Subject: Arc-welding robot for our rental cells

Hello,

We rent welding cells to small fabricators by the hour and pay for every repair ourselves. We need a six-axis arc-welding robot arm on a pedestal, with a MIG torch and a laser seam tracker fitted. We would take 800 a year.

It must reach 1,636 mm from the base axis to the wrist centre. It must carry 10 kg at the tool flange, torch and tracker included, centred up to 100 mm in front of the flange. Joint speeds from base to flange are 230, 225, 230, 430, 430 and 630 °/s. The base must turn a full circle. With the torch cable fitted, the wrist must bend ±120° and the tool turn ±240°. We weld at 350 A, 60% duty, and need the torch to return within 0.1 mm. Our parts are frames full of clamps, so hanging cables get torn off.

The pedestal bolts to M20 anchors on a 440 mm square and puts the robot's mounting face 500 mm above the floor. Pedestal, base and whatever is fixed to them must stay within 650 mm square, loose cables apart. Our hoist lifts 200 kg, and the robot comes off its pedestal in one piece. Wire is 1.0 mm on 5 kg S200 spools (ISO 544), carried by the robot and changed without tools. Our cabinets supply 200 V servo axes through two size 10B connectors.

The cells are indoors, with spatter and grinding dust. Joint drives should run 5,000 hours before overhaul. Our fitter must be able to change any motor, or the torch cable, with the robot still on its pedestal.

We are aiming at €20,000 each, without cabinet and welding source. We know that you are a machine builder who cuts spur gears but can't grind their teeth, and has no machine for bevel gears. Please plan around that.

Regards,
Fleet engineering

## Design

**What the brief loads**

The worst case is the arm stretched level. The payload then hangs 640 + 921 + 175 = 1,736 mm from the shoulder axis J2, which is 10 × 9.81 × 1.736 = 170 N m before the arm's own weight. For J2 I take a harder case: torch and tracker on, and a further 10 kg. I estimate 595 N m, still to be tested. At the wrist the payload gives 10 × 9.81 × 0.175 = 17 N m.

**Design decisions**

1. **Link lengths.** J2 stands 75 mm out from the base axis. The lower arm is 640 mm, and the forearm 900 mm with a 195 mm rise at the elbow. Reach is 75 + 640 + √(900² + 195²) = 1,636 mm.

2. **Torch cable inside the arm.** A cable slung outside is cheaper, but it catches on clamps. I run it through the forearm and a 46 mm bore in the tool flange. This decides the wrist: its body holds the tool from one side only, so the cable enters freely from behind.

3. **Wrist motors beside the cable.** Motors at the elbow would need shafts through the forearm, just where the cable runs. I put both in a cheek next to the wrist. They weigh 2.3 kg and cost J3 about 2.3 × 9.81 × 0.7 = 16 N m.

4. **Hypoid gears at J5 and J6.** They turn the drive through a right angle at 75:1 and 60:1 in one stage. We can't make them, so they are bought as lapped pairs, as is the bevel pair that takes J6 to the flange.
   - J5 is rated at 22 N m, and J6 leans on it with a further 15 × 53/42 = 19. Its motor gives 0.95 × 75 × 0.61 = 43.
   - J6 needs the same 19 and gets 0.57 × 60 × 0.65 = 22.
   - J5's pinion thrust at 22 + 19 = 41 N m is about 1.7 kN, so it runs in two tandem pairs of angular-contact bearings.

5. **J4 cut in-house.** Two spur stages, 84/12 and 104/13, give 56:1 round a hollow spindle. A bought hollow reducer would run quieter but costs more. Unground teeth need backlash, so each wheel has a second ring of teeth pushed round by springs. At the output, 4 × 120 N × 54 mm = 26 N m, more than the payload's 17.

6. **J2 and J3 in line with their motors.** Both use 126:1 cycloidal reducers. A linkage with J3's motor at the shoulder would save 3.8 × 9.81 × 0.64 = 24 N m at J2, but would limit the elbow, which now swings 310°.
   - J2's reducer is rated 600 N m, and its motor gives 6.4 × 126 × 0.8 = 645.
   - J3 carries 108 N m of payload and an estimated 100 of forearm, against 245 rated.

7. **Aluminium beyond the shoulder, iron below.** In the harder case J2 has 5 N m left, and each kilogram at the elbow takes 9.81 × 0.64 = 6.3. So lower arm, elbow and forearm are A356 castings. The lower arm is a closed box with a 7 mm wall, and its core holes are round to keep it stiff in twist. The turret doesn't load J2, so it is ductile iron.

8. **Hollow J1.** A motor on the axis would push the cables outside, where a full turn winds them up. I set it beside the axis, on a 24/86 spur pair and a hollow 32.54:1 reducer. The motor gives 6.4 × 116.6 × 0.8 = 597 N m for 490 rated. Two bundles of 22 and 23 mm pass a 51 mm guide.

9. **Spool on the base, feeder on the elbow.** A full spool case weighs about 8 kg. At the elbow it would cost J2 50 N m, which isn't there. It stands upright against the base's side to save floor. The feeder stays behind the elbow, so it pushes wire through only the neck and 1.2 m of torch cable.

**Current and cables**

- Five 16 mm² wires carry 70 A each to the feeder. From there sixty 1.5 mm² leads carry 5.8 A each, because thin leads bear the bend at J5.
- The torch's socket swivels. Its rear fork is held by the wrist, so J6 doesn't wind the cable.
- The neck's copper core has 69 mm², so 5.1 A/mm², and 6.5 at its tapped end. Laminate insulates the torch from the flange.
- Over J1 the motor leads are single wires in loose sleeves, which bear more twist than a cable.

**Making 800 a year**

- Base, gear housing, turret and the three arm links: sand cast, with draft, and stock on the milled faces. Milling them from solid would turn most of the metal into chips.
- Wrist body, cap and gear case: investment cast close to their outer shape; the gear rooms are bored.
- J2 and J3 motor covers, elbow side cover, battery lid, spool case and lid: moulded ABS.
- Guard, panel and brackets: laser-cut sheet, folded where needed.
- Spur gears: hobbed and case-hardened; most bores are ground.
- Pedestal: welded plate, its top faced after welding.
- Torch neck: tube and core are sawn straight, nested with insulation between, then bent as one.
- Bought: motors with brakes, reducers, hypoid and bevel gears, bearings, feeder, collision mount, tracker.

**Assembly**

1. Weld, face and drill the pedestal.
2. Build J1's reducer and motor into the gear housing, add the base, and bolt it down.
3. Fit the turret and cable tube, then the lower arm with both reducers, and J2's motor.
4. Add the elbow and J3's motor, then forearm, J4 gears and J4 motor.
5. Build and shim the wrist on the bench; bolt it to the forearm.
6. Fit feeder, harness, covers, spool and torch.

**Repairs in the cell**

- Prop the arm first: each brake leaves with its motor.
- J1's motor comes out forwards with its encoder off. Lowered 42 mm to free the pinion, it clears the foot by 2 mm.
- J4's teeth are held in line by a 4 mm pin through a grease port while its motor is out.
- J5's and J6's motors come off with the wrist.

**Check against the brief**

- Reach 1,636 mm: met.
- Payload 10 kg: to be tested. It takes 17 of J5's 22 N m and, with the forearm, 208 of J3's 245. J2's 595 of 600 in the harder case and J5's 41 of 43 at full rating rest on estimates: the links must be weighed and the hypoid friction measured.
- Speeds: to be tested; geared for, one axis at a time. Missed for J5 and J6 together, because J6's motor also turns with J5. May the controller slow these two whenever their speeds add up in that motor?
- Travel: met, with 360° at the base, ±140° bend for ±120° and ±270° tool turn for ±240°. Cable life at the ends of travel is to be tested.
- 350 A at 60%: to be tested.
- Return within 0.1 mm: missed when J1 arrives from the other side. Its spur pair's 0.24 mm of play gives 0.24 / 86 / 32.54 × 1,636 = 0.14 mm at the wrist centre. The centre gear needs a sprung second ring like J4's; the other joints are to be tested.
- No hanging cables: partly missed. Harness and weld supply loop outside at shoulder and elbow, and the tracker's two leads run along the forearm, with loops at J4 and over the wrist. At shoulder and elbow each loop needs a sprung guide that draws it in under a smooth cover; the room for each joint's swing has to be worked out, and if guide, cover and stops add more than 5 / 6.3 = 0.8 kg at the elbow, J2's harder case, not the brief's, must carry less. No cover can follow the wrist, so the tracker's leads must go inside with the torch cable and through added contacts in the mount's swivel; their room there and a clean signal beside the weld current are still to be proved.
- Anchors, 500 mm height, connectors, spool: met, with 22 mm holes on a 440 mm square, the pedestal's top at 500 mm, two size 10B sockets and an S200 hub with a hand nut.
- Floor space: met, 571 × 522 mm of 650 × 650.
- Hoist: met, 247 − 80 = 167 kg estimated, of 200.
- 5,000 hours: to be tested. J1 to J3's reducers are rated for 6,000; the hobbed gears are unproven, and their tooth stress and wear must be worked out.
- Motor and cable changes on the pedestal: provided for; to be tested at J1, where only 2 mm is left over a sand-cast foot; the foot must be milled there.
- Dust and spatter: sealing to be tested.
- €20,000: not costed. Sand castings, moulded covers and in-house spur gears serve it. Parts must be priced, and machine hours worked out for 800 a year.

**Weak spots I accept**

- Unground gears will be louder and wear sooner; whether they reach 5,000 hours stays open.
- The torch cable and the bundles through J1 are wearing parts.
- The controller must stop J2 early over the motor guard and the spool case.
- J1 has no hard stop. Those of J2 and J3 suit teaching speed only; after a full-speed hit they need inspection. This one can't stay: J1 needs a trailing stop block, which still allows the full circle, and all three stops must be sized to catch the loaded arm at full speed. What this adds at the elbow comes off J2's last 5 N m.

The model that follows doesn't have these stops, J1's sprung ring, the foot's milled face, cable guides, covers and inner tracker leads yet. I will release it for building in series only when all of them are drawn in and the stops of a first robot have caught its loaded arm at full speed.

design.py (build123d, millimetres) builds the pieces and their assembly, and ends with product, the parts list, where each made piece names the folder of its shop programs. Its other words: bodies: what moves as one, the first standing still; joins: how the copies of a body hold; joints: a tree, each at 0 in the pose drawn; couples: gears, screws, belts and cables; order: each copy with the way it comes from, and how far; show: about six seconds of the product at work; stands: false if it is held, hung or bolted down; mounted: what a wall, door or bench holds; yearly: how many are made in a year; spec: the ratings, loads, sizes and flows of such a product; drives: what moves each axis; tools: tool points with their payload; unit: two parts of one bought reducer or screw; harnesses: wires and cables with their ends, holds and runs, cut to length. Part 1 of 6:

FILE: design.py
"""Six-axis hollow-wrist arc-welding robot, 1636 mm reach, on its pedestal, with MIG torch and laser seam tracker."""
import math
from dataclasses import dataclass, replace

from build123d import *


# ---------------------------------------------------------------- faces, hole patterns and screw joints
X, Y, Z = Vector(1, 0, 0), Vector(0, 1, 0), Vector(0, 0, 1)


def sin(a): return math.sin(math.radians(a))
def cos(a): return math.cos(math.radians(a))
def tan(a): return math.tan(math.radians(a))
def point(frame, *p): return (frame * Pos(Vector(*p))).position
def heading(frame, *v): return point(frame, *v) - frame.position
def circle(d, count, first=0): return [(d / 2 * cos(first + 360 * k / count), d / 2 * sin(first + 360 * k / count)) for k in range(count)]
def about(centre, spots): return [(centre[0] + a, centre[1] + b) for a, b in spots]
def paired(spots): return [(way * a, b) for a, b in spots for way in (1, -1)]
def oblong(a0, a1, b0, b1, r=0): return [(a0, b0, r), (a1, b0, r), (a1, b1, r), (a0, b1, r)]
def centred(spot, wide, high, r): return oblong(spot[0] - wide / 2, spot[0] + wide / 2, spot[1] - high / 2, spot[1] + high / 2, r)
def square(size, r=0): return centred((0, 0), size, size, r)
def hexagon(across, r=0): return [(*spot, r) for spot in circle(across / cos(30), 6)]


@dataclass(frozen=True)
class Side:
    """A flat face to work on: spots are given along u and v, and n points out of the metal."""
    origin: Vector
    u: Vector
    v: Vector
    n: Vector

    def at(self, a=0, b=0, up=0): return self.origin + self.u * a + self.v * b + self.n * up
    def place(self, a=0, b=0, up=0): return Plane(self.at(a, b, up), self.u, self.n).location
    def raised(self, up): return replace(self, origin=self.at(up=up))
    def flipped(self): return replace(self, n=-self.n)
    def moved(self, frame): return Side(point(frame, self.origin), *(heading(frame, w) for w in (self.u, self.v, self.n)))


def side(name, at):
    """The face that looks along "+X" to "-Z" at that coordinate; its spots are (y, z), (x, z) or (x, y)."""
    axis, u, v = {"X": (X, Y, Z), "Y": (Y, X, Z), "Z": (Z, X, Y)}[name[1]]
    return Side(axis * at, u, v, axis if name[0] == "+" else -axis)


@dataclass(frozen=True, eq=False)
class Bolts:
    """Screws of one joint: the tapped face in a link's frame, their spots, and the grip under their heads."""
    body: str
    frame: Location
    face: Side
    spots: list
    d: int
    length: int
    grip: float
    kind: str = "Cap screw"

    @property
    def plain(self): return "dowel" in self.kind.lower()
    @property
    def name(self): return f"{self.kind} {'' if self.plain else 'M'}{self.d}x{self.length}"
    def seen(self, frame): return self.face if frame is None else self.face.moved(frame.inverse() * self.frame)


PITCH = {3: 0.5, 4: 0.7, 5: 0.8, 6: 1, 8: 1.25, 10: 1.5, 12: 1.75, 16: 2, 20: 1.5, 32: 1.5}
CLEARANCE = {3: 3.4, 4: 4.5, 5: 5.5, 6: 6.6, 8: 9, 10: 11, 12: 13.5, 16: 18}
COUNTERBORE = {3: 6, 4: 8, 5: 10, 6: 11, 8: 14, 10: 18, 16: 26}
HEAD = {3: 5.5, 4: 7, 5: 8.5, 6: 10, 8: 13, 10: 16, 12: 18, 16: 24}
HEXAGON = {3: 2.5, 4: 3, 5: 4, 6: 5, 8: 6, 10: 8, 12: 10, 16: 14}
SEMS_WASHER = {5: (10, 1), 6: (12, 1.6)}  # captive under the head: across, thick
PLAY = 0.04  # comes off every pilot
TIGHT = 0.03  # goes on a pressed seat
NIP = 0.15  # a bearing ring stands this proud of its seat, so that the screws clamp it whatever the tolerances
END_FLOAT = 0.3
DOWEL_FLOAT = 1.5
LEAD_IN = 0.5
DRAFT = 1.5
GATE_LAND = 0.2
STOCK = 3  # on machined faces of sand castings

# ---------------------------------------------------------------- axes and pose
PEDESTAL_HEIGHT = 500
J2_OUT, J2_UP, LOWER_ARM, ELBOW_RISE, FOREARM, FLANGE_OUT = 75, 450, 640, 195, 900, 75
POSE = {"J1": -2, "J2": -44.3, "J3": -37.8, "J4": 0, "J5": -80, "J6": 0}
# J5 and J6 have the travel of the wrist with the torch cable inside.
TRAVEL = {"J1": (-180, 180), "J2": (-90, 160), "J3": (-88, 222), "J4": (-190, 190), "J5": (-140, 140), "J6": (-270, 270)}

# Link frames: x forward, y to the robot's left. The base alone has its front toward -y.
FLOOR = Location()
BASE = Pos(0, 0, PEDESTAL_HEIGHT)
TURRET = BASE * Rot(0, 0, POSE["J1"] - 90)
ARM = TURRET * Pos(J2_OUT, 0, J2_UP) * Rot(0, POSE["J2"], 0)
ELBOW = ARM * Pos(0, 0, LOWER_ARM) * Rot(0, -POSE["J3"], 0)
FORE = ELBOW * Pos(FOREARM, 0, ELBOW_RISE) * Rot(POSE["J4"], 0, 0)
WRIST = FORE * Rot(0, -POSE["J5"], 0)
TOOL = WRIST * Pos(FLANGE_OUT, 0, 0) * Rot(POSE["J6"], 0, 0)
# Frames of the round pieces: z runs along the joint, to the robot's right or forward.
RIGHT, AHEAD = Rot(90, 0, 0), Rot(0, 90, 0)
J1_INPUT = BASE * Rot(0, 0, -90)
J2_FIXED, J2_TURNS = TURRET * Pos(J2_OUT, 0, J2_UP) * RIGHT, ARM * RIGHT
J3_FIXED, J3_TURNS = ARM * Pos(0, 0, LOWER_ARM) * RIGHT, ELBOW * RIGHT
J4_FIXED, J4_TURNS = ELBOW * Pos(0, 0, ELBOW_RISE) * AHEAD, FORE * Pos(-FOREARM, 0, 0) * AHEAD
J5_FIXED, J5_TURNS = FORE * RIGHT, WRIST * RIGHT
J6_FIXED, J6_TURNS = WRIST * AHEAD, TOOL * Pos(-FLANGE_OUT, 0, 0) * AHEAD
TORCH = TOOL * AHEAD


# ---------------------------------------------------------------- motors, reducers and gears
@dataclass(frozen=True)
class Motor:
    size: float
    pilot: float
    pilot_high: float
    holes: list
    screw: int
    flange: float
    length: float
    encoder: tuple  # across, long
    shaft: tuple  # across, long
    key: tuple  # wide, long, middle above the flange
    sockets: tuple  # power and encoder: mouth, way out, across, deep, plug


MOTOR_130 = Motor(130, 110, 5, circle(145, 4, 45), 8, 12, 116, (64, 30), (22, 35), (6, 25, 21),
                  (((80, 13, -100), Z, 20, 16, "M17 7"), ((78, -13, -100), Z, 16, 16, "M12 8")))
MOTOR_80 = Motor(80, 70, 3, circle(90, 4, 45), 5, 8, 128, (60, 26), (19, 40), (6, 25, 25),
                 (((-18, 46, -39), X, 11, 14, "Mini-Fit 2x3"), ((-18, 45, -54), X, 9, 14, "Micro-Fit 2x3")))
MOTOR_60 = Motor(60, 50, 3, circle(70, 4, 45), 4, 7, 116, (54, 26), (14, 25), None,
                 (((41, 11, -112), Z, 20, 22, "M17 7"), ((39, -11, -112), Z, 16, 22, "M12 8")))
# The wrist's two motors share a bay, so no plug of the one fits the other
MOTOR_50 = Motor(50, 40, 2.5, circle(57, 4, 45), 4, 5, 132, (44, 16), (8, 25), None,
                 (((8, 7, -149), -Z, 10, 7, "Micro-Fit 2x3"), ((8, -7, -149), -Z, 10, 7, "JST GH 6")))
MOTOR_40 = Motor(40, 34, 2.5, circle(46, 2, 45), 4, 5, 120, (36, 16), (8, 25), None,
                 (((-3, 7, -137), -Z, 10, 7, "Nano-Fit 2x3"), ((-3, -7, -137), -Z, 10, 7, "CLIK-Mate 6")))


@dataclass(frozen=True)
class Reducer:
    """A two-stage cycloidal reducer along z, from its carrier's face to the end of its case."""
    flange_d: float
    barrel_d: float
    pilot_d: float
    input_d: float
    carrier: float
    flange: float
    seat: float
    end: float


J2_REDUCER = Reducer(165, 136, 44, 36, 92, 117, 132, 168)
J3_REDUCER = Reducer(133, 108, 36, 30, 30, 48, 62, 88)
CYCLOID_RATIO, HOLLOW_RATIO = 126, 32.54


@dataclass(frozen=True)
class Gear:
    module: float
    teeth: int
    start: float
    end: float
    shift: float = 0

    @property
    def r(self): return self.module * self.teeth / 2
    @property
    def tip_d(self): return self.module * (self.teeth + 2 + 2 * self.shift)
    @property
    def slack(self): return math.degrees(2 * BACKLASH / self.teeth)  # its turn from the middle of the play to a flank


@dataclass(frozen=True)
class Scissor:
    """The sprung ring beside a gear: where its teeth end, the hub that it turns on, and the radius and number of its springs."""
    gear: Gear
    end: float
    hub: float
    r: float
    springs: int

    @property
    def turns(self): return [Rot(0, 0, 360 * k / self.springs) for k in range(self.springs)]


BACKLASH = 0.06  # modules off each tooth
J1_PINION, J1_GEAR = Gear(2, 24, 22, 42), Gear(2, 86, 207, 225)
J4_PINION, J4_WHEEL = Gear(0.8, 12, 38, 52.5, 0.35), Gear(0.8, 84, -14, -6, -0.35)
J4_LAYSHAFT, J4_GEAR = Gear(1.25, 13, 1.5, 20.5, 0.35), Gear(1.25, 104, 2, 14, -0.35)
# Both J4 meshes are scissor gears: die springs turn a second ring of teeth against the pinion's back flanks, so no play is left.
# At 120 N a spring, the output gear has 26 N m of preload and the wheel 5 (40 at the joint); J4's allowed load is 22.
GEAR_SCISSOR, WHEEL_SCISSOR = Scissor(J4_GEAR, 20, 93, 54, 4), Scissor(J4_WHEEL, -1.2, 20, 21, 2)
SCISSOR_SPRING, SCISSOR_FREE, SCISSOR_FLOAT = (3, 6, 16), 20, 0.2  # bore, across and fitted length; free length
J5_RATIO, J6_RATIO, HYPOID_OFFSET, HYPOID_BORE, HYPOID_D, HYPOID_DEEP = 75, 60, 23, 60, 80, 1.4
HYPOID_PINION_R, HYPOID_ROOT_R = 4.5, 4  # of a pinion: its pitch radius, and its root, which the ring's tips come up to
BEVEL_MODULE, BEVEL_WHEEL, BEVEL_RING, BEVEL_FACE, BEVEL_BACKLASH = 1.5, 53, 42, 7, 0.006
BEARING_6000, BEARING_6900, BEARING_7200, BEARING_6902, BEARING_6805 = (10, 26, 8), (10, 22, 6), (10, 30, 9), (15, 28, 7), (25, 37, 7)
J4_BEARING, J5_BEARING, J6_BEARING = (90, 115, 13), (50, 66, 8), (60, 76, 8)
J1_SEAL, J4_FRONT_SEAL, J4_REAR_SEAL, J5_SEAL, J6_SEAL, J6_REAR_SEAL = (60, 80, 8), (120, 130, 7), (75, 90, 8), (54, 61, 4), (66, 76, 4), (48, 54, 4)
SEAL_LEAD = (4, 5)  # the cone on which a shaft enters its lip seal, to DIN 3760: off the diameter, long
CORD, GROOVE_DEEP, GROOVE_WIDE = 2, 1.6, 2.6  # O-rings
WASHER = (5.3, 20, 1)
PINION_WASHER, PINION_SEAT = (6.4, 30, 2), MOTOR_130.shaft[1] + 1
J4_SHIM, WHEEL_WASHER, PINION_SHIM, CROSS_SHIM, RING_SHIM = (90.1, 97, 1), (12.1, 24, 1), (24, 29.9, 0.5), (15.1, 19, 0.5), (50.1, 54.5, 1)

# ---------------------------------------------------------------- pedestal and base
PEDESTAL_TOP, PEDESTAL_PLATE, COLUMN, COLUMN_WALL = 372, 16, 280, 8
PEDESTAL_FOOT, ANCHOR_PITCH, ANCHOR_HOLE = 520, 440, 22
PEDESTAL_STOCK = 2  # faced off the top after welding
FOOT, FOOT_HIGH, FOOT_CORNER, FOOT_PITCH = 343, 24, 12, 305
FOOT_JACK_HOLES, FOOT_NOTCHES, FOOT_DATUM = paired([(152, -15), (152, 85)]), paired([(172, -98)]), oblong(-78, 2, -192, -168, 6.5)
BASE_HALF, BASE_FRONT, BASE_BACK, BASE_TOP, BASE_WALL, BASE_FLANGE = 133, -92, 158, 184, 10, 16
BASE_MOUTH = oblong(-96, 96, -130, 112, 25)
PANEL_WINDOW, PANEL, PANEL_THICK = oblong(-104, 104, 48, 164, 8.5), oblong(-117, 117, 34, 180, 6), 4
SOCKETS, SOCKET_NAMES, PLUG_NAMES = [(68, 141), (-68, 141)], ["Signal socket-1", "Power socket-1"], ["Signal plug-1", "Power plug-1"]
SOCKET_CUTOUT, SOCKET_FLANGE, SOCKET_HOLES = (66, 36), (93, 43, 4), paired([(41.5, 16), (41.5, -16)])  # heavy-duty housing, size 10B
HOOD, HOOD_HIGH, SOCKET_INSIDE, SOCKET_HIGH = (73, 43), 72, 14, 28
HOOD_ENTRY, HOOD_ELBOW = 80, (28, 7, 17, 30)  # its side entry above the panel; the angled gland there: across, neck, radius of the bend, and the drop to its mouth
HOOD_MOUTH = (HOOD[0] / 2 + sum(HOOD_ELBOW[1:3]), HOOD_ELBOW[3], HOOD_ENTRY)
LEVER_PIN, LEVER_REACH, LEVER_PINS = (6, 5), 26, (14, 37)  # across and long; from the middle; above the panel, on socket and hood
LEVER_BARB = 0.4
BATTERY, BATTERY_WINDOW, BATTERY_LID = (72, 116), 62, (88, 74, 10)
CELL, CELL_PITCH, CELL_SPRING, CELL_SPRING_D = (26, 50), 28, 5, 16  # size C, and the spring under it as fitted
GUARD_THICK = 2
GUARD_TOP, GUARD_KNEE, GUARD_LOW, GUARD_NOTCH = (104, -228, 204), (110, -203, 62), 28, -166
GRIP_RIB = (140, 3)  # cast on under the gear housing to hold it by, and milled off
J1_CENTRES = J1_PINION.r + J1_GEAR.r
J1_SEAT, J1_RING, J1_RING_TOP, J1_SPIGOT, J1_SPIGOT_END, J1_OUTPUT, J1_GEAR_FLOOR = 250, 238, 277, 196, 236, 200, 204
J1_PILOT, J1_HOLLOW, J1_SLEEVE = 86, 64, 74
J1_MOTOR = BASE * Pos(0, -J1_CENTRES, BASE_TOP)
J1_ROTOR = J1_MOTOR * Rot(0, 0, 90 + 180 / J1_PINION.teeth)
BRACKET_THICK, BASE_BRACKET_X = 4, -15.5
BOARD_SIZE, BOARD_HOLES, BOARD_THICK, SPACER_HIGH = (92, 70), paired([(41, 30), (41, -30)]), 1.6, 6
SPACER = (3.2, 6, SPACER_HIGH)
WELD_INLET, INLET_THREAD, WELD_BUNDLE = (-79, 76), 32, 23  # where the weld supply passes the panel
INLET_FITTING, BAY_FITTING = (INLET_THREAD, 10, 30, WELD_BUNDLE + 1), (20, 8, 21, 12)  # cable glands: thread, its length, height and bore
BOARD = BASE * Plane((BASE_BRACKET_X + SPACER_HIGH, 96, 117), Y, X).location
# The wire spool's case stands on a bracket at the base's right side. Its z runs outward from the bracket
SPOOL_SIDE, SPOOL_SPOT, SPOOL_CASE_D, SPOOL_CASE_RIM, SPOOL_CASE_DEEP, SPOOL_CASE_WALL, SPOOL_CASE_DRAFT = -208, (80, 162), 316, 8, 30, 3, 2
SPOOL_CASE = BASE * side("-X", SPOOL_SIDE).place(*SPOOL_SPOT)
SPOOL_LID_D, SPOOL_LID_TOP, SPOOL_LID_HIGH, SPOOL_LID_LAP = SPOOL_CASE_D - 2 * SPOOL_CASE_WALL - 2, 200, 81, 5
SPOOL_BRACKET_HALF, SPOOL_BRACKET_LEVELS, SPOOL_BRACKET_THICK, SPOOL_BRACKET_LIP = 68, (94, 135, 298), 3, 18  # levels of its foot, knee and top
SPOOL, SPOOL_PIN, SPOOL_START = (50.5, 200, 55), (44.5, 10), 14  # S200 to ISO 544: bore, across, wide; its driving hole's radius and size
SPOOL_END, AXLE_END = SPOOL_START + SPOOL[2], SPOOL_LID_HIGH - SPOOL_CASE_WALL
SPOOL_AXLE, SPOOL_THREAD, OUTLET_THREAD, OUTLET_SEAT, KNOB_THREAD = 20, (48, 3), 10, 3.6, 8
OUTLET = SPOOL_CASE * Rot(0, 0, 20) * Pos(SPOOL_CASE_D / 2, 0, SPOOL_CASE_DEEP) * Rot(0, 90 + SPOOL_CASE_DRAFT, 0) * Pos(16, 0, 0.2)
OVERRUN = 3  # degrees from the end of J2's and J3's travel to their stops; J1 goes round by a whole turn, and the controller ends its travel

# ---------------------------------------------------------------- turret
NECK_D, NECK_FOOT, NECK_TOP = 186, 295, 317
WALL_OUT, WALL_IN, J2_MOTOR_FACE = -90, -68, -66
TURRET_OUTLINE = [(168, 540, 86), (-84, 540, 50), (-98, 392, 40), (-40, 318, 40), (138, 318, 32), (168, 398, 90)]
COVER_END, COVER_SLANT, COVER_DRAFT, COVER_EDGE, COVER_WALL, COVER_PLAY = 104, 10, 2.5, 14, 3, 1
# The cover's end is crowned about an upright axis, and bevelled above a crease: the x and radius of the crown; the crease's height, angle and radius
COVER_CROWN, COVER_BEVEL = (35, 650), (484, 23, 20)
LUG_HEAD, LUG_FOOT = [(128, 383, 3), (149, 370, 3), (144, 353, 3), (106, 353, 3), (106, 366, 3)], [(106, 324, 3), (129, 324, 6), (140, 358, 3), (106, 358, 3)]
COVER_SCREW_Y, COVER_SCREW_FACES = -58, (1, 4)
COVER_VENT = (-51, 402)
LEDGE_TOP = 329
CABLE_HOLE = oblong(-37, 15, LEDGE_TOP, LEDGE_TOP + 33, 15)
REAR_RIB = [(WALL_IN - 11, oblong(-64, -42, 313, 470, 2)), (-33, oblong(-61, -45, 314, 390, 2))]  # its sections at root and toe
# The cradle stands on the neck, runs under the J2 motor and up its front side, and stiffens the wall against twist
CRADLE = [(61.5, 313, 3), (90, 313, 3), (93, 329, 3), (129, 329, 3), (143, 353, 20), (159, 400, 40), (159, 460, 40), (144, 498, 3), (144, 381, 20), (61.5, 381, 5)]
CRADLE_END = 24
BUFFER, BUFFER_R = (30, 22), 100  # J2's buffer on the arm, midway between the turret's two lugs at the middle of its travel
EYE, EYE_TURN = (98, -79, 533), -60
TUBE_BORE, TUBE_FOOT, TUBE_FLANGE, TUBE_SEAT = 54, 188, 88, 311
GUIDE_D, GUIDE_BORE, GUIDE_THICK, GUIDE_BELL = 88, 51, 5, 7  # under the gear housing; it keeps the bundles off the foot of the turning tube
# The bundles go straight up through J1 to a clip under the roof of the motor cover, so that they twist over their whole way up
MAST_SIDES, MAST_TOP, MAST_REACH = (-16, 6), 494, -64
J1_FACE_RING, J2_FACE_RING, J3_FACE_RING = 90, 102, 64  # O-rings in the faces of output and carriers
J2_MOTOR = J2_FIXED * Pos(0, 0, -J2_MOTOR_FACE) * Rot(0, 0, 180)

# ---------------------------------------------------------------- lower arm
ARM_LEAN, ARM_PARTING, ARM_WALL = 5, 6.5, 7  # the lean of its outer face and of its parting
ARM_LOW_BOSS = (89, -150, -186)  # radius, y of the widest line, y of the outer face
ARM_TOP_BOSS, ARM_TOP_TAPER = (70, ARM_LOW_BOSS[1] + LOWER_ARM * tan(ARM_PARTING), -99), 29
# z, back, front, outer y
ARM_ROWS = [(20, -70, 68, -180), (105, -92, 46, -176), (190, -101, 32, -169), (275, -100, 23, -162), (360, -96, 18, -154), (445, -89, 17, -147), (530, -83, 22, -136), (615, -62, 40, -98)]
ARM_INNER, ARM_CREASE, ARM_FALL = -77, ((15, 436), (-78, 405)), 9.5  # the inner face is flat above this crease, and falls away to the shoulder below it
# The long facet runs out at the crease's front end: z, x and y of its edge on the inner face, and its fall toward the front
ARM_FACET = [(60, 6, -134, 7), (160, -3, -119, 16), (260, -10, -102, 24), (360, -11, -86, 34), (460, 30, -72, 44)]
ARM_STEP, ARM_STEP_FACE = [(10, 577, 3), (-27, 547, 4), (-51, 561, 4), (-49, 636, 3), (10, 636, 3)], -50  # the squared block under J3; the elbow swings over it, so its top is milled
ARM_CORE_ENDS, ARM_HOLLOW = (96, 548), 10
ARM_DRAINS = [(-20, 125), (-36, 522)]  # they also hold the casting on the mill
ARM_HOLE, ARM_HOLE_D, ARM_PADS = (-36, 522), 50, [(-69, 439), (-64, 489)]
ARM_RAIL = Side(Vector(-44, -188, 0), X, Vector(0, sin(ARM_LEAN), cos(ARM_LEAN)), Vector(0, -cos(ARM_LEAN), sin(ARM_LEAN)))
RAIL_HALF, RAIL_ENDS, DUCT_ENDS, DUCT_HALF, DUCT_HIGH, DUCT_THICK = 38, (180, 450), (222, 408), 25, 30, 1.5
CORE_HOLES, CORE_HOLE_D = [(0, 260), (0, 370)], 26  # under the duct; round, so that the box stays closed against twist

# ---------------------------------------------------------------- elbow and J4
ELBOW_BACK, ELBOW_FRONT, ELBOW_SIDE, LOBE_RIGHT, BAY_RIGHT, BAY_LEFT, J3_MOTOR_FACE = -40, 132, 72, -26, -14, 58, -4
# z, back, front, right, left, radius of the front right corner and of the front left one, draft of back and front
ELBOW_ROWS = [(-64, -16, 32, -22, 74, 5, 8, 6), (-56, -36, 52, -25, 74, 5, 8, 4), (-42, -51, 64, -31, 74, 5, 9, 2.5), (-20, -62, 73, -39, 74, 5, 10, 1.5), (8, -64, 84, -44, 74, 5, 10, 1.5),
              (42, -63, 98, -44, 74, 5, 10, 1.5), (72, -49, 110, -44, 74, 6, 10, 1.5), (96, -47, 120, -46, 74, 10, 12, 1.5), (124, -47, 135, -60, 74, 34, 42, 1.5),
              (152, -47, 135.5, -71, 74, 24, 30, 1.5), (195, -47, 135.5, -74, 74, 4, 4, 1.5), (225, -47, 135.5, -73, 74, 14, 16, 1.5), (250, -47, 135.5, -71, 74, 40, 44, 1.5),
              (267, -47, 135, -62, 64, 46, 48, 1.5), (279, -47, 126, -42, 42, 30, 30, 3)]
ELBOW_STEP = 16  # between the sections of its loft
CROWN_ROWS = [(58, 44, 275), (116, 51, 286), (127, 48, 283)]  # the squared crown over the collar: x, half width, top
BAY_OUTLINE = [(-38, -38, 12), (38, -38, 12), (104, 96, 10), (96, 122, 10), (46, 122, 8), (46, 76, 6), (-30, 76, 8), (-38, 50, 8)]
ELBOW_WINDOW = [(-8, -36, 5), (57, -36, 4), (19, 52, 20), (22, 89, 5), (-38, 89, 6), (-37, 2, 14)]
WINDOW_FLOOR = side("+X", 0).moved(Pos(60, 0, 0) * Rot(0, 20, 0))  # beside the bay the window is a recess, down to this face
# The plate on that face reaches under the twin clip, and its flange carries the clip of the tracker's leads
WINDOW_PLATE, WINDOW_PLATE_THICK, WINDOW_FLANGE = [(15, -8), (15, 21), (-15, 21), (-15, 88), (-35, 88), (-35, 28), (-25, 18), (-25, -8)], 3, 22
REDUCER_RECESS = [(69, 69, 69), (-90, 69, 0), (-90, -69, 0), (69, -69, 69)]  # the housing's right side reaches over the J3 reducer
J3_MOTOR_WAY, REAR_HOLE, SERVICE_HOLE_D = oblong(-42, 42, -42, 53, 10.5), oblong(-14, 30, 43, 71, 13), 34
CARRIER_RING = (37, 68, 3)  # steel, under the heads of J3's carrier screws
J3_STOP_ANGLE, J3_STOP_FOOT, J3_NOSE, J3_LUG_END = -33.75, 4, (14, 28), 37  # the nose's width and its end along J3
J3_STOP = J3_FIXED * Rot(0, 0, J3_STOP_ANGLE)
J3_COVER, J3_COVER_LONG, SMALL_COVER_WALL = oblong(-49, 56, -49, 56, 14), 88, 2.5
SIDE_COVER_RIM = [(111, 84, 0), (98, 59, 0), (-6, 59, 0), (-44, 122, 0), (-42, 265, 0), (28, 246, 0)]
SIDE_COVER_TOP = [(43, 112, 0), (40, 64, 0), (4, 63, 0), (-39, 130, 0), (-35, 228, 0), (30, 226, 0)]
SIDE_COVER_HIGH, SIDE_COVER_SKIRT, SIDE_COVER_CORNER, SIDE_COVER_ROOF, SIDE_COVER_WELL = 61, 8, 7, (4, 9), 11
SIDE_COVER_FLUTES = [(52, 112), (38, 203)]  # the two front screws lie in open flutes, which begin here
J3_COVER_FLUTE, ELBOW_BOSS, MARK_PAD = (61, 36), (85, 26), oblong(106, 133, 186, 212, 4)
ELBOW_PAD, ELBOW_GRIP = oblong(-30, 80, 124, 244, 14), 6  # equipment pad, cast higher to hold the housing by
J3_MOTOR = J3_TURNS * Pos(0, 0, -J3_MOTOR_FACE)
GEAR_COVER_THICK, GEAR_ROOM_END, J4_REAR_SEAT, J4_FRONT_SEAT, LAYSHAFT_SEAT = 12, 22, 22, 122, 24
GEAR_COVER_BACK, J4_GEAR_FACE = ELBOW_BACK - GEAR_COVER_THICK, J4_REAR_SEAT - J4_SHIM[2]
GEAR_COVER_OUTLINE = [(-70, 104, 14), (-28, 74, 14), (16, 74, 8), (24, 66, 6), (71, 66, 14), (71, 278, 32), (-70, 278, 32)]
LAYSHAFT_DROP, J4_CENTRES = J4_LAYSHAFT.r + J4_GEAR.r, J4_PINION.r + J4_WHEEL.r
J4_MOTOR_ANGLE = 15 * 360 / J4_WHEEL.teeth
J4_SPOT, LAYSHAFT_SPOT = (0, ELBOW_RISE), (0, ELBOW_RISE - LAYSHAFT_DROP)
J4_MOTOR_SPOT = (J4_CENTRES * sin(J4_MOTOR_ANGLE), LAYSHAFT_SPOT[1] - J4_CENTRES * cos(J4_MOTOR_ANGLE))
# At J4's zero a 4 mm pin goes through the lower grease port into the wheel and its scissor ring, and holds their teeth in line while the motor is out
WHEEL_SETTING_HOLE, PINION_LEAD_IN = circle(54, 1, -30), 1.5
SETTING_PORT = about(LAYSHAFT_SPOT, [(y, -x) for x, y in WHEEL_SETTING_HOLE])
LAYSHAFT = J4_FIXED * Pos(LAYSHAFT_DROP, 0, 0)
J4_MOTOR = LAYSHAFT * Rot(0, 0, J4_MOTOR_ANGLE) * Pos(J4_CENTRES, 0, GEAR_COVER_BACK) * Rot(0, 0, -90)
LAYSHAFT_TURNS = LAYSHAFT * Rot(0, 0, -J4_LAYSHAFT.slack)
J4_ROTOR = J4_MOTOR * Rot(0, 0, (180 + J4_LAYSHAFT.slack * J4_WHEEL.teeth) / J4_PINION.teeth - J4_PINION.slack)
COLLAR_D, COLLAR_SPIGOT, COLLAR_DEEP, COLLAR_FRONT = 143, 136, 6, 146
SPINDLE_BORE, SPINDLE_PILOT, SPINDLE_FACE, SPINDLE_FLANGE = 66, 74, 141, 10
FEEDER, FEEDER_SIDES, FEEDER_BRACKET_THICK = oblong(-260, -130, 152, 250, 12), (-40, 30), 4  # the case of its rolls
FEEDER_GEARBOX, FEEDER_MOTOR, FEEDER_MOTOR_SPOT = oblong(-254, -188, 245, 311, 16), (62, 128), (-38, 278)  # its worm gear motor lies on top
FEEDER_OUTLET, FEEDER_STUB, WELD_TERMINAL = 4, 10, (-218, -22)
FEEDER_PORTS = {"gas": (-206, 0), "feeder": (-164, -16), "crash": (-144, -12)}  # on its underside

# ---------------------------------------------------------------- forearm and wrist
TUBE_D, TUBE_WALL, TUBE_STEP = 114, 5.5, -420
FORE_BACK, CHEEK_FRONT, CHEEK_IN, CHEEK_OUT, BULKHEAD, MOUTH_D = SPINDLE_FACE - FOREARM, -140, -30, -101, -285, 54
# x, outer y, half height, radius of the outer corners
CHEEK_ROWS = [(-420, -58.5, 58.5, 55), (-385, -76, 58.5, 48), (-349, -97, 58.5, 34), (-314, -101, 58.5, 24), (-278, -101, 58.5, 19),
              (-243, -101, 58.5, 16), (-207, -101, 58, 15), (-172, -101, 56, 14), (-136, -101, 53, 12)]
SIDE_PAD, TOP_PAD, PAD_HIGH, CHEEK_HOLES = (-396, 0), (-290, -68), 61, [(-175, 16), (-175, 39)]
UNDER_PAD, UNDER_HOLE, CHEEK_SPOTS = (-272, -80), (-272, -60), [(-159, -29), (-159, 29)]
FORE_DRAINS = [SIDE_PAD, CHEEK_HOLES[0]]  # they also hold the casting on the mill
TIE, TIE_LOOP = FORE * Pos(-605, 0, 0), (10.5, TUBE_D / 2 + 6)
SCOOP = [(-270, 70, 0), (-262, CHEEK_IN, 42), (-120, CHEEK_IN, 0), (-120, 70, 0)]
# The motor bay is a closed room: its only way out is the gland in its end wall. The mouth is milled
MOTOR_BAY, BAY_MOUTH, BAY_LIP = oblong(-93, -39, -46, 50, 12), oblong(-91.5, -40.5, -44, 48.5, 6.2), 22
BAY_END, BAY_WALL, BAY_SIDE, BAY_GLAND = -352, 8, -33, (-60, 0)
CHEEK_COVER, CHEEK_WINDOW, CHEEK_COVER_THICK, GASKET_THICK = oblong(-346, -186, -39, 39, 14), oblong(-336, -198, -29, 29, 11), 2, 1
CASE_R, CASE_IN, CASE_OUT, CASE_NECK_IN, CASE_NECK_HALF, CASE_FLANGE, CASE_ROOM, CASE_ROOM_FLOOR = 54, 44, 86, 48.6, 42, 14, 84, 54.5
CASE_OUTLINE, CASE_BEVEL = [(*spot, 7) for spot in circle(2 * CASE_R / cos(22.5), 8, 22.5)], 5.5
J5_PINION_SPOT, J6_PINION_SPOT = (-66, HYPOID_OFFSET), (-68, -HYPOID_OFFSET)
J5_MOTOR, J6_MOTOR = (FORE * Pos(CHEEK_FRONT, *spot) * AHEAD for spot in (J5_PINION_SPOT, J6_PINION_SPOT))
GLAND_ENDS, GLAND_D, COUPLING_HUB, PINION_NUT, PINION_SHOULDER, PINION_TIP = (4, 12, 58), 32, 10, (10, 0.75, 8), 94, 121  # from the motor's face
# Each pinion's bore has four places for bearings, counted from its shoulder. J5 has two tandem pairs back to back, J6 one pair and a spacer.
# With 1.7 kN of thrust at J5's 41 N m and 15 rpm, a tandem pair (C 11.4 kN) lasts over 8000 hours
PINION_BEARINGS = {5: (0, 1, 2, 3), 6: (0, 3)}
PLATE_R, PLATE_IN, PLATE_FLOOR, PLATE_OUT, WHEEL_ROOM, LID_THICK = 50, 25, 34.5, 39.5, 83, 2.5
HUB_PILOT, HUB_ENDS, CROSS_SHAFT_ENDS, CROSS_SHAFT_FLATS = 32, (36.5, 61), (29.2, 79), 13
COVER_SPIGOT = 81
RING_NIP = 0.4  # the J5 ring stands this far off its hub, so that it still clamps the bearing through the thinnest shim
HUB_SHIM = (HUB_PILOT + 0.1, 35.5, RING_NIP)  # fills that gap inside the screws, so that they can't dish the ring
CAP_BACK, SEAL_SEAT, RING_BACK, RING_FRONT, RETAINER_FRONT, WRIST_BORE, BEVEL_ROOM = 24, 27, 42.5, 62, 68, 46, 68
CAP_BLEND, CAP_MOUTH, SEAL_BOSS = 12, 42, (28.6, 13)  # the boss round the seal, where it dips into the wheel's room: its depth and half width
PLATE_BACK = [(-24, PLATE_R, 10), (-PLATE_R, 24, 10), (-PLATE_R, -24, 10), (-24, -PLATE_R, 10)]
RING_OUTLINE = [(50, -24, 6), (50, 24, 6), (24, 50, 6), (-34, 50, 4), (-43, 36, 4), (-43, -36, 4), (-34, -50, 4), (24, -50, 6)]
CAP_HALF, CAP_CORNER = 45, 40
BEVEL_SEAT = 56
# The torch's socket stands still while J6 turns: its fork reaches back through the bore into two notches of the cap. Across its prongs, and their width
SWIVEL_FORK = (45, 8)

# ---------------------------------------------------------------- torch and tracker
MOUNT_D, ADAPTER_THICK, BAND_ENDS, BOOT_SEAT, BOOT_END, MOUNT_NOSE, MOUNT_THREAD = 88, 17, (36, 45), 82, 90, 160, (36, 1.5)
# The adapter's web is clamped between a cup and a ring of laminate, which insulate the torch. A steel ring spreads the screws' load: 14 MPa at 2.4 N m
ADAPTER_SKIRT, ADAPTER_WEB, ADAPTER_RECESS, LAMINATE, PRESSURE_RING = 5, 4, 65, 2, (47, 63, 2)
NUT_D, NUT_ENDS, NUT_FLUTES = 55, (141, 182, 206), 8
SLEEVE_D, SLEEVE_END, SLEEVE_SPIGOT, SLEEVE_COLLAR, SLEEVE_GROOVE, SLEEVE_THREAD = 27, 240, 20, 172, 219, (24, 1.5)
SWAN_D, SWAN_WALL, SWAN_START, SWAN_STRAIGHT, SWAN_R, SWAN_ANGLE, SWAN_TAIL = 21, 3, 215, 225, 100, 22, 45
SWAN = TORCH * Rot(0, 0, 45)
SWAN_END = SWAN_START + SWAN_STRAIGHT + SWAN_R * math.radians(SWAN_ANGLE) + SWAN_TAIL  # where the tail ends while the neck is still straight
NOZZLE = SWAN * Pos(SWAN_R, 0, SWAN_START + SWAN_STRAIGHT) * Rot(0, SWAN_ANGLE, 0) * Pos(-SWAN_R, 0, SWAN_TAIL)
NOZZLE_D, NOZZLE_ENDS, NOZZLE_KNURL, NOZZLE_THREAD, TIP_SEAT = 28, (4, 68), 22, (20, 1.5), 45
CORE_D, CORE_WALL, CORE_THREAD, CORE_STUB, CORE_BORE, CORE_PLUG, CORE_PLUG_START = 13, 2, (10, 1), 9, 6, 15, 98
MOUNT_PILOT, MOUNT_FLOOR, SLEEVE_START, NECK_KEY = (82, 2), 141, 144, (5, 8.6, 152)  # two keys: wide, from the axis, end
HEAD_SEAT, HEAD_END, CORE_BUSH, LINING, LINER = 3, 18, (17, 2, 14), (24, 44), (1.8, 4)  # the bush's flange, its thickness, and the shank's length
# A wave washer under the plug draws the core back until the diffuser lies on its bush: bore, across, fitted height, thickness
CORE_SPRING = (13.2, 16.8, 0.8, 0.25)
CORE_START, DIFFUSER_SEAT = SLEEVE_START - CORE_BUSH[1] - CORE_SPRING[2], HEAD_END + CORE_BUSH[1]
CORE_END, CORE_SPIGOT, CORE_TAP = 1, 10, CORE_STUB + 3  # the core ends in a brass head, which has the thread for the diffuser
# Two sprung bands on the plug take the weld current from the mount's socket: 36 louvres at 5 N and 10 A each
BAND_STARTS, BAND_WIDE, BAND_SEAT, BAND_STRIP, BAND_SQUEEZE, LOUVRES = (112, 126.5), 12, 13.5, 0.2, 0.15, 18
GAS_CORD, GAS_GROOVE, PLUG_GROOVE, SPIGOT_GROOVE = 1.5, (2.3, 2), 107, 156.5  # O-rings on plug and spigot: their grooves, off the diameter and wide, and where these start
GAS_RINGS = {"Plug O-ring": 12.5, "Spigot O-ring": 17.5}
LINING_THREAD, LINING_THREAD_END = (25, 1), 16  # the nozzle screws on its lining, up to the lining's collar
CLAMP_AT, CLAMP_LONG, CLAMP_SIDES, CLAMP_HIGH, CLAMP_GAP = (341, 371), 21, (-28, 24), 19, 0.5
HOLE_PLATE, HOLE_PLATE_THICK = oblong(266, 386, -24, 19, 3), 8
SLOT_PLATE, SLOT_PLATE_THICK, SLOT_ROWS, SLOT_ENDS = oblong(268, 300, -18, 88, 5), 8, (276, 292), (28, 80)
TRACKER_OUTLINE = [(226, 20, 8), (226, 118, 10), (287, 120, 6), (316, 106, 2), (316, 20, 2)]
TRACKER_SIDES, TRACKER_PORTS, TRACKER_MOUTH = (-28, 10), (87, 62, 36), 212
TRACKER_CASE_SCREWS = [(234, 112), (234, 29), (310, 90), (310, 26)]
TRACKER_POST, TRACKER_INSULATOR, TRACKER_BUSH = oblong(262, 318, 21, 37, 1), 2, (6.4, 10, 1.5)
HOLE_PLATE_OUT = CLAMP_SIDES[1] + HOLE_PLATE_THICK

# ---------------------------------------------------------------- screws and dowels
J2_SPOT, J3_SPOT, J1_MOTOR_SPOT = (J2_OUT, J2_UP), (0, LOWER_ARM), (0, -J1_CENTRES)
FOOT_BOLTS = Bolts("base", BASE, side("+Z", 0), circle(FOOT_PITCH * math.sqrt(2), 4, 45), 16, 55, 10)
FOOT_DOWELS = Bolts("base", BASE, side("+Z", 0), paired([(152, 35)]), 10, 20, 10, "Dowel")
HOUSING_BOLTS = Bolts("base", BASE, side("-Z", BASE_TOP), paired([(109, -72), (109, 70), (60, 128)]), 10, 30, 14)
HOUSING_DOWELS = Bolts("base", BASE, side("-Z", BASE_TOP), paired([(110, 0)]), 8, 20, 10, "Dowel")
J1_CASE_BOLTS = Bolts("base", BASE, side("-Z", J1_SEAT), circle(218, 8, 22.5), 8, 45, 29)
J1_CASE_DOWELS = Bolts("base", BASE, side("+Z", J1_SEAT), circle(218, 1), 8, 20, 10, "Dowel")
J1_GEAR_BOLTS = Bolts("J1 input", J1_INPUT, side("-Z", J1_GEAR.end), circle(90, 6), 5, 20, 12)
J1_MOTOR_BOLTS = Bolts("base", BASE, side("-Z", BASE_TOP), about(J1_MOTOR_SPOT, MOTOR_130.holes), 8, 22, MOTOR_130.flange)
J1_PINION_BOLT = Bolts("J1 rotor", J1_ROTOR, side("+Z", MOTOR_130.shaft[1]), [(0, 0)], 6, 12, 3, "Button screw")
J1_PLUG = Bolts("base", BASE, side("+Z", J1_SEAT), [(0, -132)], 8, 8, 0, "Screw plug")
J1_DRAIN = Bolts("base", BASE, side("-X", -124), [(0, J1_GEAR_FLOOR + 4)], 8, 8, 0, "Screw plug")
GUARD_BOLTS = [Bolts("base", BASE, side(name, at), [(-8, 118), (-60, 50)][:count], 6, 12, GUARD_THICK, "Sems screw")
               for name, at, count in (("+X", BASE_HALF, 1), ("-X", -BASE_HALF, 2))]
PANEL_BOLTS = Bolts("base", BASE, side("+Y", BASE_BACK), paired([(104, 41), (104, 173)]), 5, 12, PANEL_THICK)
SOCKET_BOLTS = Bolts("base", BASE, side("+Y", BASE_BACK + PANEL_THICK), [s for c in SOCKETS for s in about(c, SOCKET_HOLES)], 4, 8, SOCKET_FLANGE[2])
BASE_BRACKET_BOLTS = Bolts("base", BASE, side("+Y", BASE_BACK), [(-38, 88), (-38, 108)], 4, 8, PANEL_THICK)
BOARD_BOLTS = Bolts("base", BOARD, side("+Z", -SPACER_HIGH), BOARD_HOLES, 3, 12, SPACER_HIGH + BOARD_THICK)
EARTH_BOLT = Bolts("base", BASE, side("-X", -BASE_HALF), [(125, 60)], 6, 10, 1)  # its grip is the earth lead's lug
BATTERY_BOLTS = Bolts("base", BASE, side("+X", BASE_HALF), about(BATTERY, circle(76, 2)), 4, 20, BATTERY_LID[2] + 2, "Stainless screw")
BATTERY_BOX_BOLTS = Bolts("base", BASE, side("+X", BASE_HALF), about(BATTERY, [(37, 20), (-37, -20)]), 3, 8, 2, "Button screw")
SPOOL_BRACKET_BOLTS = Bolts("base", BASE, side("-X", -BASE_HALF), [(SPOOL_SPOT[0] + y, 120) for y in (-44, 0, 44)], 6, 12, SPOOL_BRACKET_THICK)
SPOOL_AXLE_BOLTS = Bolts("base", SPOOL_CASE, side("-Z", SPOOL_CASE_WALL), circle(36, 3, -90), 5, 12, SPOOL_CASE_WALL + SPOOL_BRACKET_THICK)
TURRET_BOLTS = Bolts("turret", TURRET, side("+Z", NECK_FOOT), circle(112, 8, 22.5), 10, 25, 10)
TURRET_DOWELS = Bolts("turret", TURRET, side("-Z", NECK_FOOT), circle(112, 1), 8, 20, 10, "Dowel")
TUBE_BOLTS = Bolts("turret", TURRET, side("+Z", TUBE_SEAT), circle(76, 3, 90), 4, 10, 4, "Countersunk screw")
GUIDE_BOLTS = Bolts("base", BASE, side("-Z", BASE_TOP), circle(77, 3, 90), 3, 10, GUIDE_THICK, "Countersunk screw")
MAST_BOLTS = Bolts("turret", TURRET, side("+Y", WALL_IN), [(sum(MAST_SIDES) / 2, MAST_TOP + up) for up in (16, 29)], 5, 12, BRACKET_THICK)

J2_CARRIER_BOLTS = Bolts("turret", TURRET, side("+Y", -J2_REDUCER.carrier), about(J2_SPOT, circle(88, 9) + circle(62, 9, 20)), 8, 25, 11)
J2_CARRIER_DOWELS = Bolts("turret", TURRET, side("-Y", -J2_REDUCER.carrier), about(J2_SPOT, circle(90, 1, 20)), 8, 20, 10, "Dowel")
J2_MOTOR_BOLTS = Bolts("turret", TURRET, side("+Y", J2_MOTOR_FACE), about(J2_SPOT, MOTOR_130.holes), 8, 25, MOTOR_130.flange)
J2_CASE_BOLTS = Bolts("arm", ARM, side("+Y", -J2_REDUCER.seat), circle(153, 16), 6, 30, J2_REDUCER.seat - J2_REDUCER.flange)
J2_CASE_DOWELS = Bolts("arm", ARM, J2_CASE_BOLTS.face, circle(153, 1, 11.25), 4, 12, 6, "Dowel")
BUFFER_BOLT = Bolts("arm", ARM, side("+Y", -123), circle(2 * BUFFER_R, 1, 90 + sum(TRAVEL["J2"]) / 2), 12, 35, 9)
J3_CASE_SPOTS = about(J3_SPOT, circle(123, 16, J3_STOP_ANGLE - 1.5 * 360 / 16))
J3_CASE_BOLTS = Bolts("arm", ARM, side("+Y", -J3_REDUCER.seat), J3_CASE_SPOTS[4:], 5, 25, J3_REDUCER.seat - J3_REDUCER.flange)
J3_STOP_BOLTS = replace(J3_CASE_BOLTS, spots=J3_CASE_SPOTS[:4], length=30, grip=J3_CASE_BOLTS.grip + J3_STOP_FOOT)
J3_CASE_DOWELS = Bolts("arm", ARM, J3_CASE_BOLTS.face, about(J3_SPOT, circle(123, 1, 56.25)), 4, 12, 6, "Dowel")
ARM_PLUGS = [Bolts("arm", ARM, side("-Y", boss[2] + 1), about(spot, [(0, 0), outlet]), 8, 8, 0, "Screw plug")
             for boss, spot, outlet in ((ARM_LOW_BOSS, (0, 0), (0, -60)), (ARM_TOP_BOSS, J3_SPOT, (-47, 0)))]
DUCT_BOLTS = Bolts("arm", ARM, ARM_RAIL, paired([(RAIL_HALF - 4, DUCT_ENDS[0] + 14), (RAIL_HALF - 4, DUCT_ENDS[1] - 14)]), 4, 8, DUCT_THICK)
J3_CARRIER_BOLTS = Bolts("elbow", ELBOW, side("+Y", -J3_REDUCER.carrier), circle(53, 10), 8, 25, 13)
J3_CARRIER_DOWELS = Bolts("elbow", ELBOW, side("-Y", -J3_REDUCER.carrier), circle(80, 1), 8, 20, 10, "Dowel")
J3_MOTOR_BOLTS = Bolts("elbow", ELBOW, side("+Y", J3_MOTOR_FACE), MOTOR_80.holes, 5, 20, MOTOR_80.flange)
J3_COVER_BOLTS = Bolts("elbow", ELBOW, side("+Y", ELBOW_SIDE), [(0, -54), (-54, 24)], 4, 12, 4.5)
SIDE_COVER_BOLTS = Bolts("elbow", ELBOW, side("+Y", ELBOW_SIDE), [(78, 122), (38, 203), (-26, 250), (8, 86)], 5, 12, 3)
ELBOW_PLUGS = Bolts("elbow", ELBOW, side("-X", GEAR_COVER_BACK), [(0, 252), *SETTING_PORT], 8, 8, 0, "Screw plug")
ELBOW_FRONT_PLUG = Bolts("elbow", ELBOW, side("+X", 122), [(56, 108)], 8, 8, 0, "Screw plug")  # fills the hole for a user's clip
WINDOW_BOLTS = Bolts("elbow", ELBOW, WINDOW_FLOOR, [(-29, 38), (-29, 54)], 4, 10, WINDOW_PLATE_THICK, "Stainless screw")
GEAR_COVER_BOLTS = Bolts("elbow", ELBOW, side("-X", ELBOW_BACK), paired([(52, 256), (61, 150)]) + [(-28, 84), (0, 270)], 5, 16, 6)
GEAR_COVER_DOWELS = Bolts("elbow", ELBOW, side("-X", ELBOW_BACK), [(34, 266), (-46, 124)], 4, 12, 6, "Dowel")
J4_MOTOR_BOLTS = Bolts("elbow", J4_MOTOR, side("-Z", 0), MOTOR_60.holes, 4, 12, MOTOR_60.flange)
J4_PINION_PIN = Bolts("J4 rotor", J4_ROTOR, side("+X", 11), [(0, 16)], 4, 20, -1, "Dowel")
FEEDER_BRACKET_BOLTS = Bolts("elbow", ELBOW, side("-X", GEAR_COVER_BACK), [(-60, 120), (-60, 136), (-60, 236)], 6, 14, FEEDER_BRACKET_THICK)
FEEDER_BOLTS = Bolts("elbow", ELBOW, side("-Y", FEEDER_SIDES[0]), [(-142, 166), (-142, 230), (-210, 198), (-210, 230)], 6, 14, FEEDER_BRACKET_THICK)
J4_GEAR_BOLTS = Bolts("forearm", J4_TURNS, side("-Z", J4_GEAR_FACE), circle(82.5, 8, 22.5), 4, 20, 14.5)
SPINDLE_BOLTS = Bolts("forearm", FORE, side("-X", FORE_BACK), circle(105, 8, 22.5), 5, 20, SPINDLE_FLANGE)
SPINDLE_DOWELS = Bolts("forearm", FORE, side("-X", FORE_BACK), circle(105, 2, 90), 4, 12, 6, "Dowel")
CHEEK_COVER_BOLTS = Bolts("forearm", FORE, side("-Y", CHEEK_OUT), [(x, z) for x in (-330, -266, -202) for z in (-34, 34)], 4, 10, GASKET_THICK + CHEEK_COVER_THICK, "Button screw")
BAY_PLUG = Bolts("forearm", FORE, side("-Y", CHEEK_OUT + 0.5), FORE_DRAINS[1:], 8, 8, 0, "Screw plug")
CHEEK_PLUGS = Bolts("forearm", FORE, side("+Y", CHEEK_IN - 4), CHEEK_HOLES, 6, 5, 0, "Screw plug")
CASE_BOLTS = Bolts("forearm", FORE, side("+X", CHEEK_FRONT), [(-36, -44), (-36, 44), (-96, -28), (-96, 0), (-96, 28)], 5, 25, CASE_FLANGE)
CASE_DOWELS = Bolts("forearm", FORE, side("+X", CHEEK_FRONT), [(-36, -28), (-36, 28)], 4, 12, 6, "Dowel")
WRIST_MOTOR_BOLTS = [Bolts("forearm", frame, side("-Z", 0), motor.holes, 4, 12, motor.flange) for frame, motor in ((J5_MOTOR, MOTOR_50), (J6_MOTOR, MOTOR_40))]
CASE_COVER_BOLTS = Bolts("forearm", J5_FIXED, side("+Z", CASE_OUT), circle(96, 8), 4, 12, 3)
CASE_PLUG = Bolts("forearm", J5_FIXED, side("+Z", CASE_OUT + 7), [(-12, 24)], 8, 8, 0, "Screw plug")
CASE_DRAIN = Bolts("forearm", FORE, side("+X", CASE_R), [(-60, 0)], 8, 8, 0, "Screw plug")
J5_RETAINER_BOLTS = Bolts("forearm", J5_FIXED, side("-Z", CASE_IN + NIP), circle(75, 8, 22.5), 3, 10, J5_SEAL[2] + NIP, "Countersunk screw")
J5_RING_BOLTS = Bolts("wrist", J5_TURNS, side("+Z", CASE_IN + J5_BEARING[2] + RING_SHIM[2] - RING_NIP), circle(40, 6), 4, 12, 5 + RING_NIP)
J5_RING_DOWELS = Bolts("wrist", J5_TURNS, J5_RING_BOLTS.face, circle(44, 3, -14), 3, 8, 4, "Dowel")
WRIST_BOLTS = Bolts("wrist", J5_TURNS, side("-Z", PLATE_OUT), circle(41, 6, 30), 5, 12, PLATE_OUT - PLATE_FLOOR, "Countersunk screw")
WRIST_DOWELS = Bolts("wrist", J5_TURNS, side("-Z", PLATE_OUT), circle(44, 2, 14), 3, 8, 4, "Dowel")
CROSS_SHAFT_BOLTS = [Bolts("cross shaft", J5_TURNS, side(name, at), [(0, 0)], 5, 10, WASHER[2] + 0.2, "Button screw") for name, at in (("-Z", CROSS_SHAFT_ENDS[0] + 0.2), ("+Z", CROSS_SHAFT_ENDS[1] - 0.2))]
LID_BOLTS = Bolts("wrist", WRIST, side("+Y", -PLATE_IN), [spot for angle in (82, 144, -144, -82) for spot in circle(91.5, 1, angle)], 3, 8, LID_THICK, "Button screw")
CAP_BOLTS = Bolts("wrist", WRIST, side("-X", RING_BACK), [(28, 28), (28, -28), (-17, 38), (-17, -38)], 4, 20, 12)
CAP_DOWELS = Bolts("wrist", WRIST, CAP_BOLTS.face, [(14, 39.5), (14, -39.5)], 3, 8, 4, "Dowel")
EDGE_BOLTS = Bolts("wrist", WRIST, side("+Z", PLATE_R), [(21, -32), (33, -32)], 4, 6, 0)  # they fill the holes for a user's clip
NIPPLE = Bolts("wrist", WRIST, side("+Y", 46.5).moved(Rot(22, 0, 0)), [(36, 0)], 6, 5, 0)  # the thread of the bevel room's grease nipple
WRIST_DRAIN = Bolts("wrist", WRIST, side("+Z", 52).moved(Rot(0, -45, 0)), [(0, -32)], 8, 8, 0, "Screw plug")
J6_RETAINER_BOLTS = Bolts("wrist", J6_FIXED, side("+Z", RING_FRONT - NIP), circle(86, 6), 3, 16, RETAINER_FRONT - RING_FRONT + NIP, "Countersunk screw")
BEVEL_BOLTS = Bolts("tool", J6_TURNS, side("+Z", BEVEL_SEAT - NIP), circle(54, 6, 30), 3, 16, 10 + NIP)
ADAPTER_BOLTS = Bolts("tool", TORCH, side("+Z", 0), circle(56, 6), 4, 16, 2 * LAMINATE + ADAPTER_WEB + PRESSURE_RING[2])  # the tool flange: six M4 on a 56 circle
ADAPTER_DOWEL = Bolts("tool", TORCH, side("+Z", 0), circle(58, 1, 15.5), 4, 12, LAMINATE + ADAPTER_WEB - 0.5, "Ceramic dowel")
MOUNT_BOLTS = Bolts("tool", TORCH, side("+Z", ADAPTER_THICK), circle(73, 4, 45), 4, 20, 11)
MOUNT_DOWEL = Bolts("tool", TORCH, side("+Z", ADAPTER_THICK), circle(73, 1, 90), 4, 12, 6, "Dowel")
CLAMP_BOLTS = Bolts("tool", TOOL, side("+Z", -CLAMP_GAP), [(x, y) for x in CLAMP_AT for y in (-19, 16)], 5, 25, 14, "Stainless screw")
HOLE_PLATE_BOLTS = Bolts("tool", TOOL, side("+Y", CLAMP_SIDES[1]), [(x + way * 6.5, 8) for x in CLAMP_AT for way in (-1, 1)], 4, 16, HOLE_PLATE_THICK, "Stainless screw")
SLOT_PLATE_BOLTS = Bolts("tool", TOOL, side("+Y", HOLE_PLATE_OUT), [(278, 4), (290, 4)], 5, 16, SLOT_PLATE_THICK, "Sems screw")
TRACKER_BOLTS = Bolts("tool", TOOL, side("+Y", TRACKER_SIDES[1]), [(x, SLOT_ENDS[0] + 1) for x in SLOT_ROWS], 5, 40, HOLE_PLATE_OUT + SLOT_PLATE_THICK + TRACKER_BUSH[2] - TRACKER_SIDES[1], "Sems screw")


def cover_bolt(k):
    """A screw square to the k-th flat of the J2 motor cover."""
    a, b = (Vector(x, WALL_IN, z) for x, z, _ in TURRET_OUTLINE[k:k + 2])
    along = (b - a).normalized()
    out = Y.cross(along)
    normal = out * cos(COVER_DRAFT) + Y * sin(COVER_DRAFT)
    origin = (a + b) / 2 + (Y - out * tan(COVER_DRAFT)) * (COVER_SCREW_Y - WALL_IN) - normal * COVER_WALL
    return Bolts("turret", TURRET, Side(origin, along, normal.cross(along), normal), [(0, 0)], 5, 12, COVER_WALL)


COVER_BOLTS = [cover_bolt(k) for k in COVER_SCREW_FACES]

# Cushioned P-clips: bores, screw, and the turn about that screw. The twin ones have a loop for the weld supply
CLIP_WALL, CLIP_WIDE, CLIP_TAB, CLIP_REACH, TWIN = 2.5, 14, 2, 9, (20, WELD_BUNDLE)
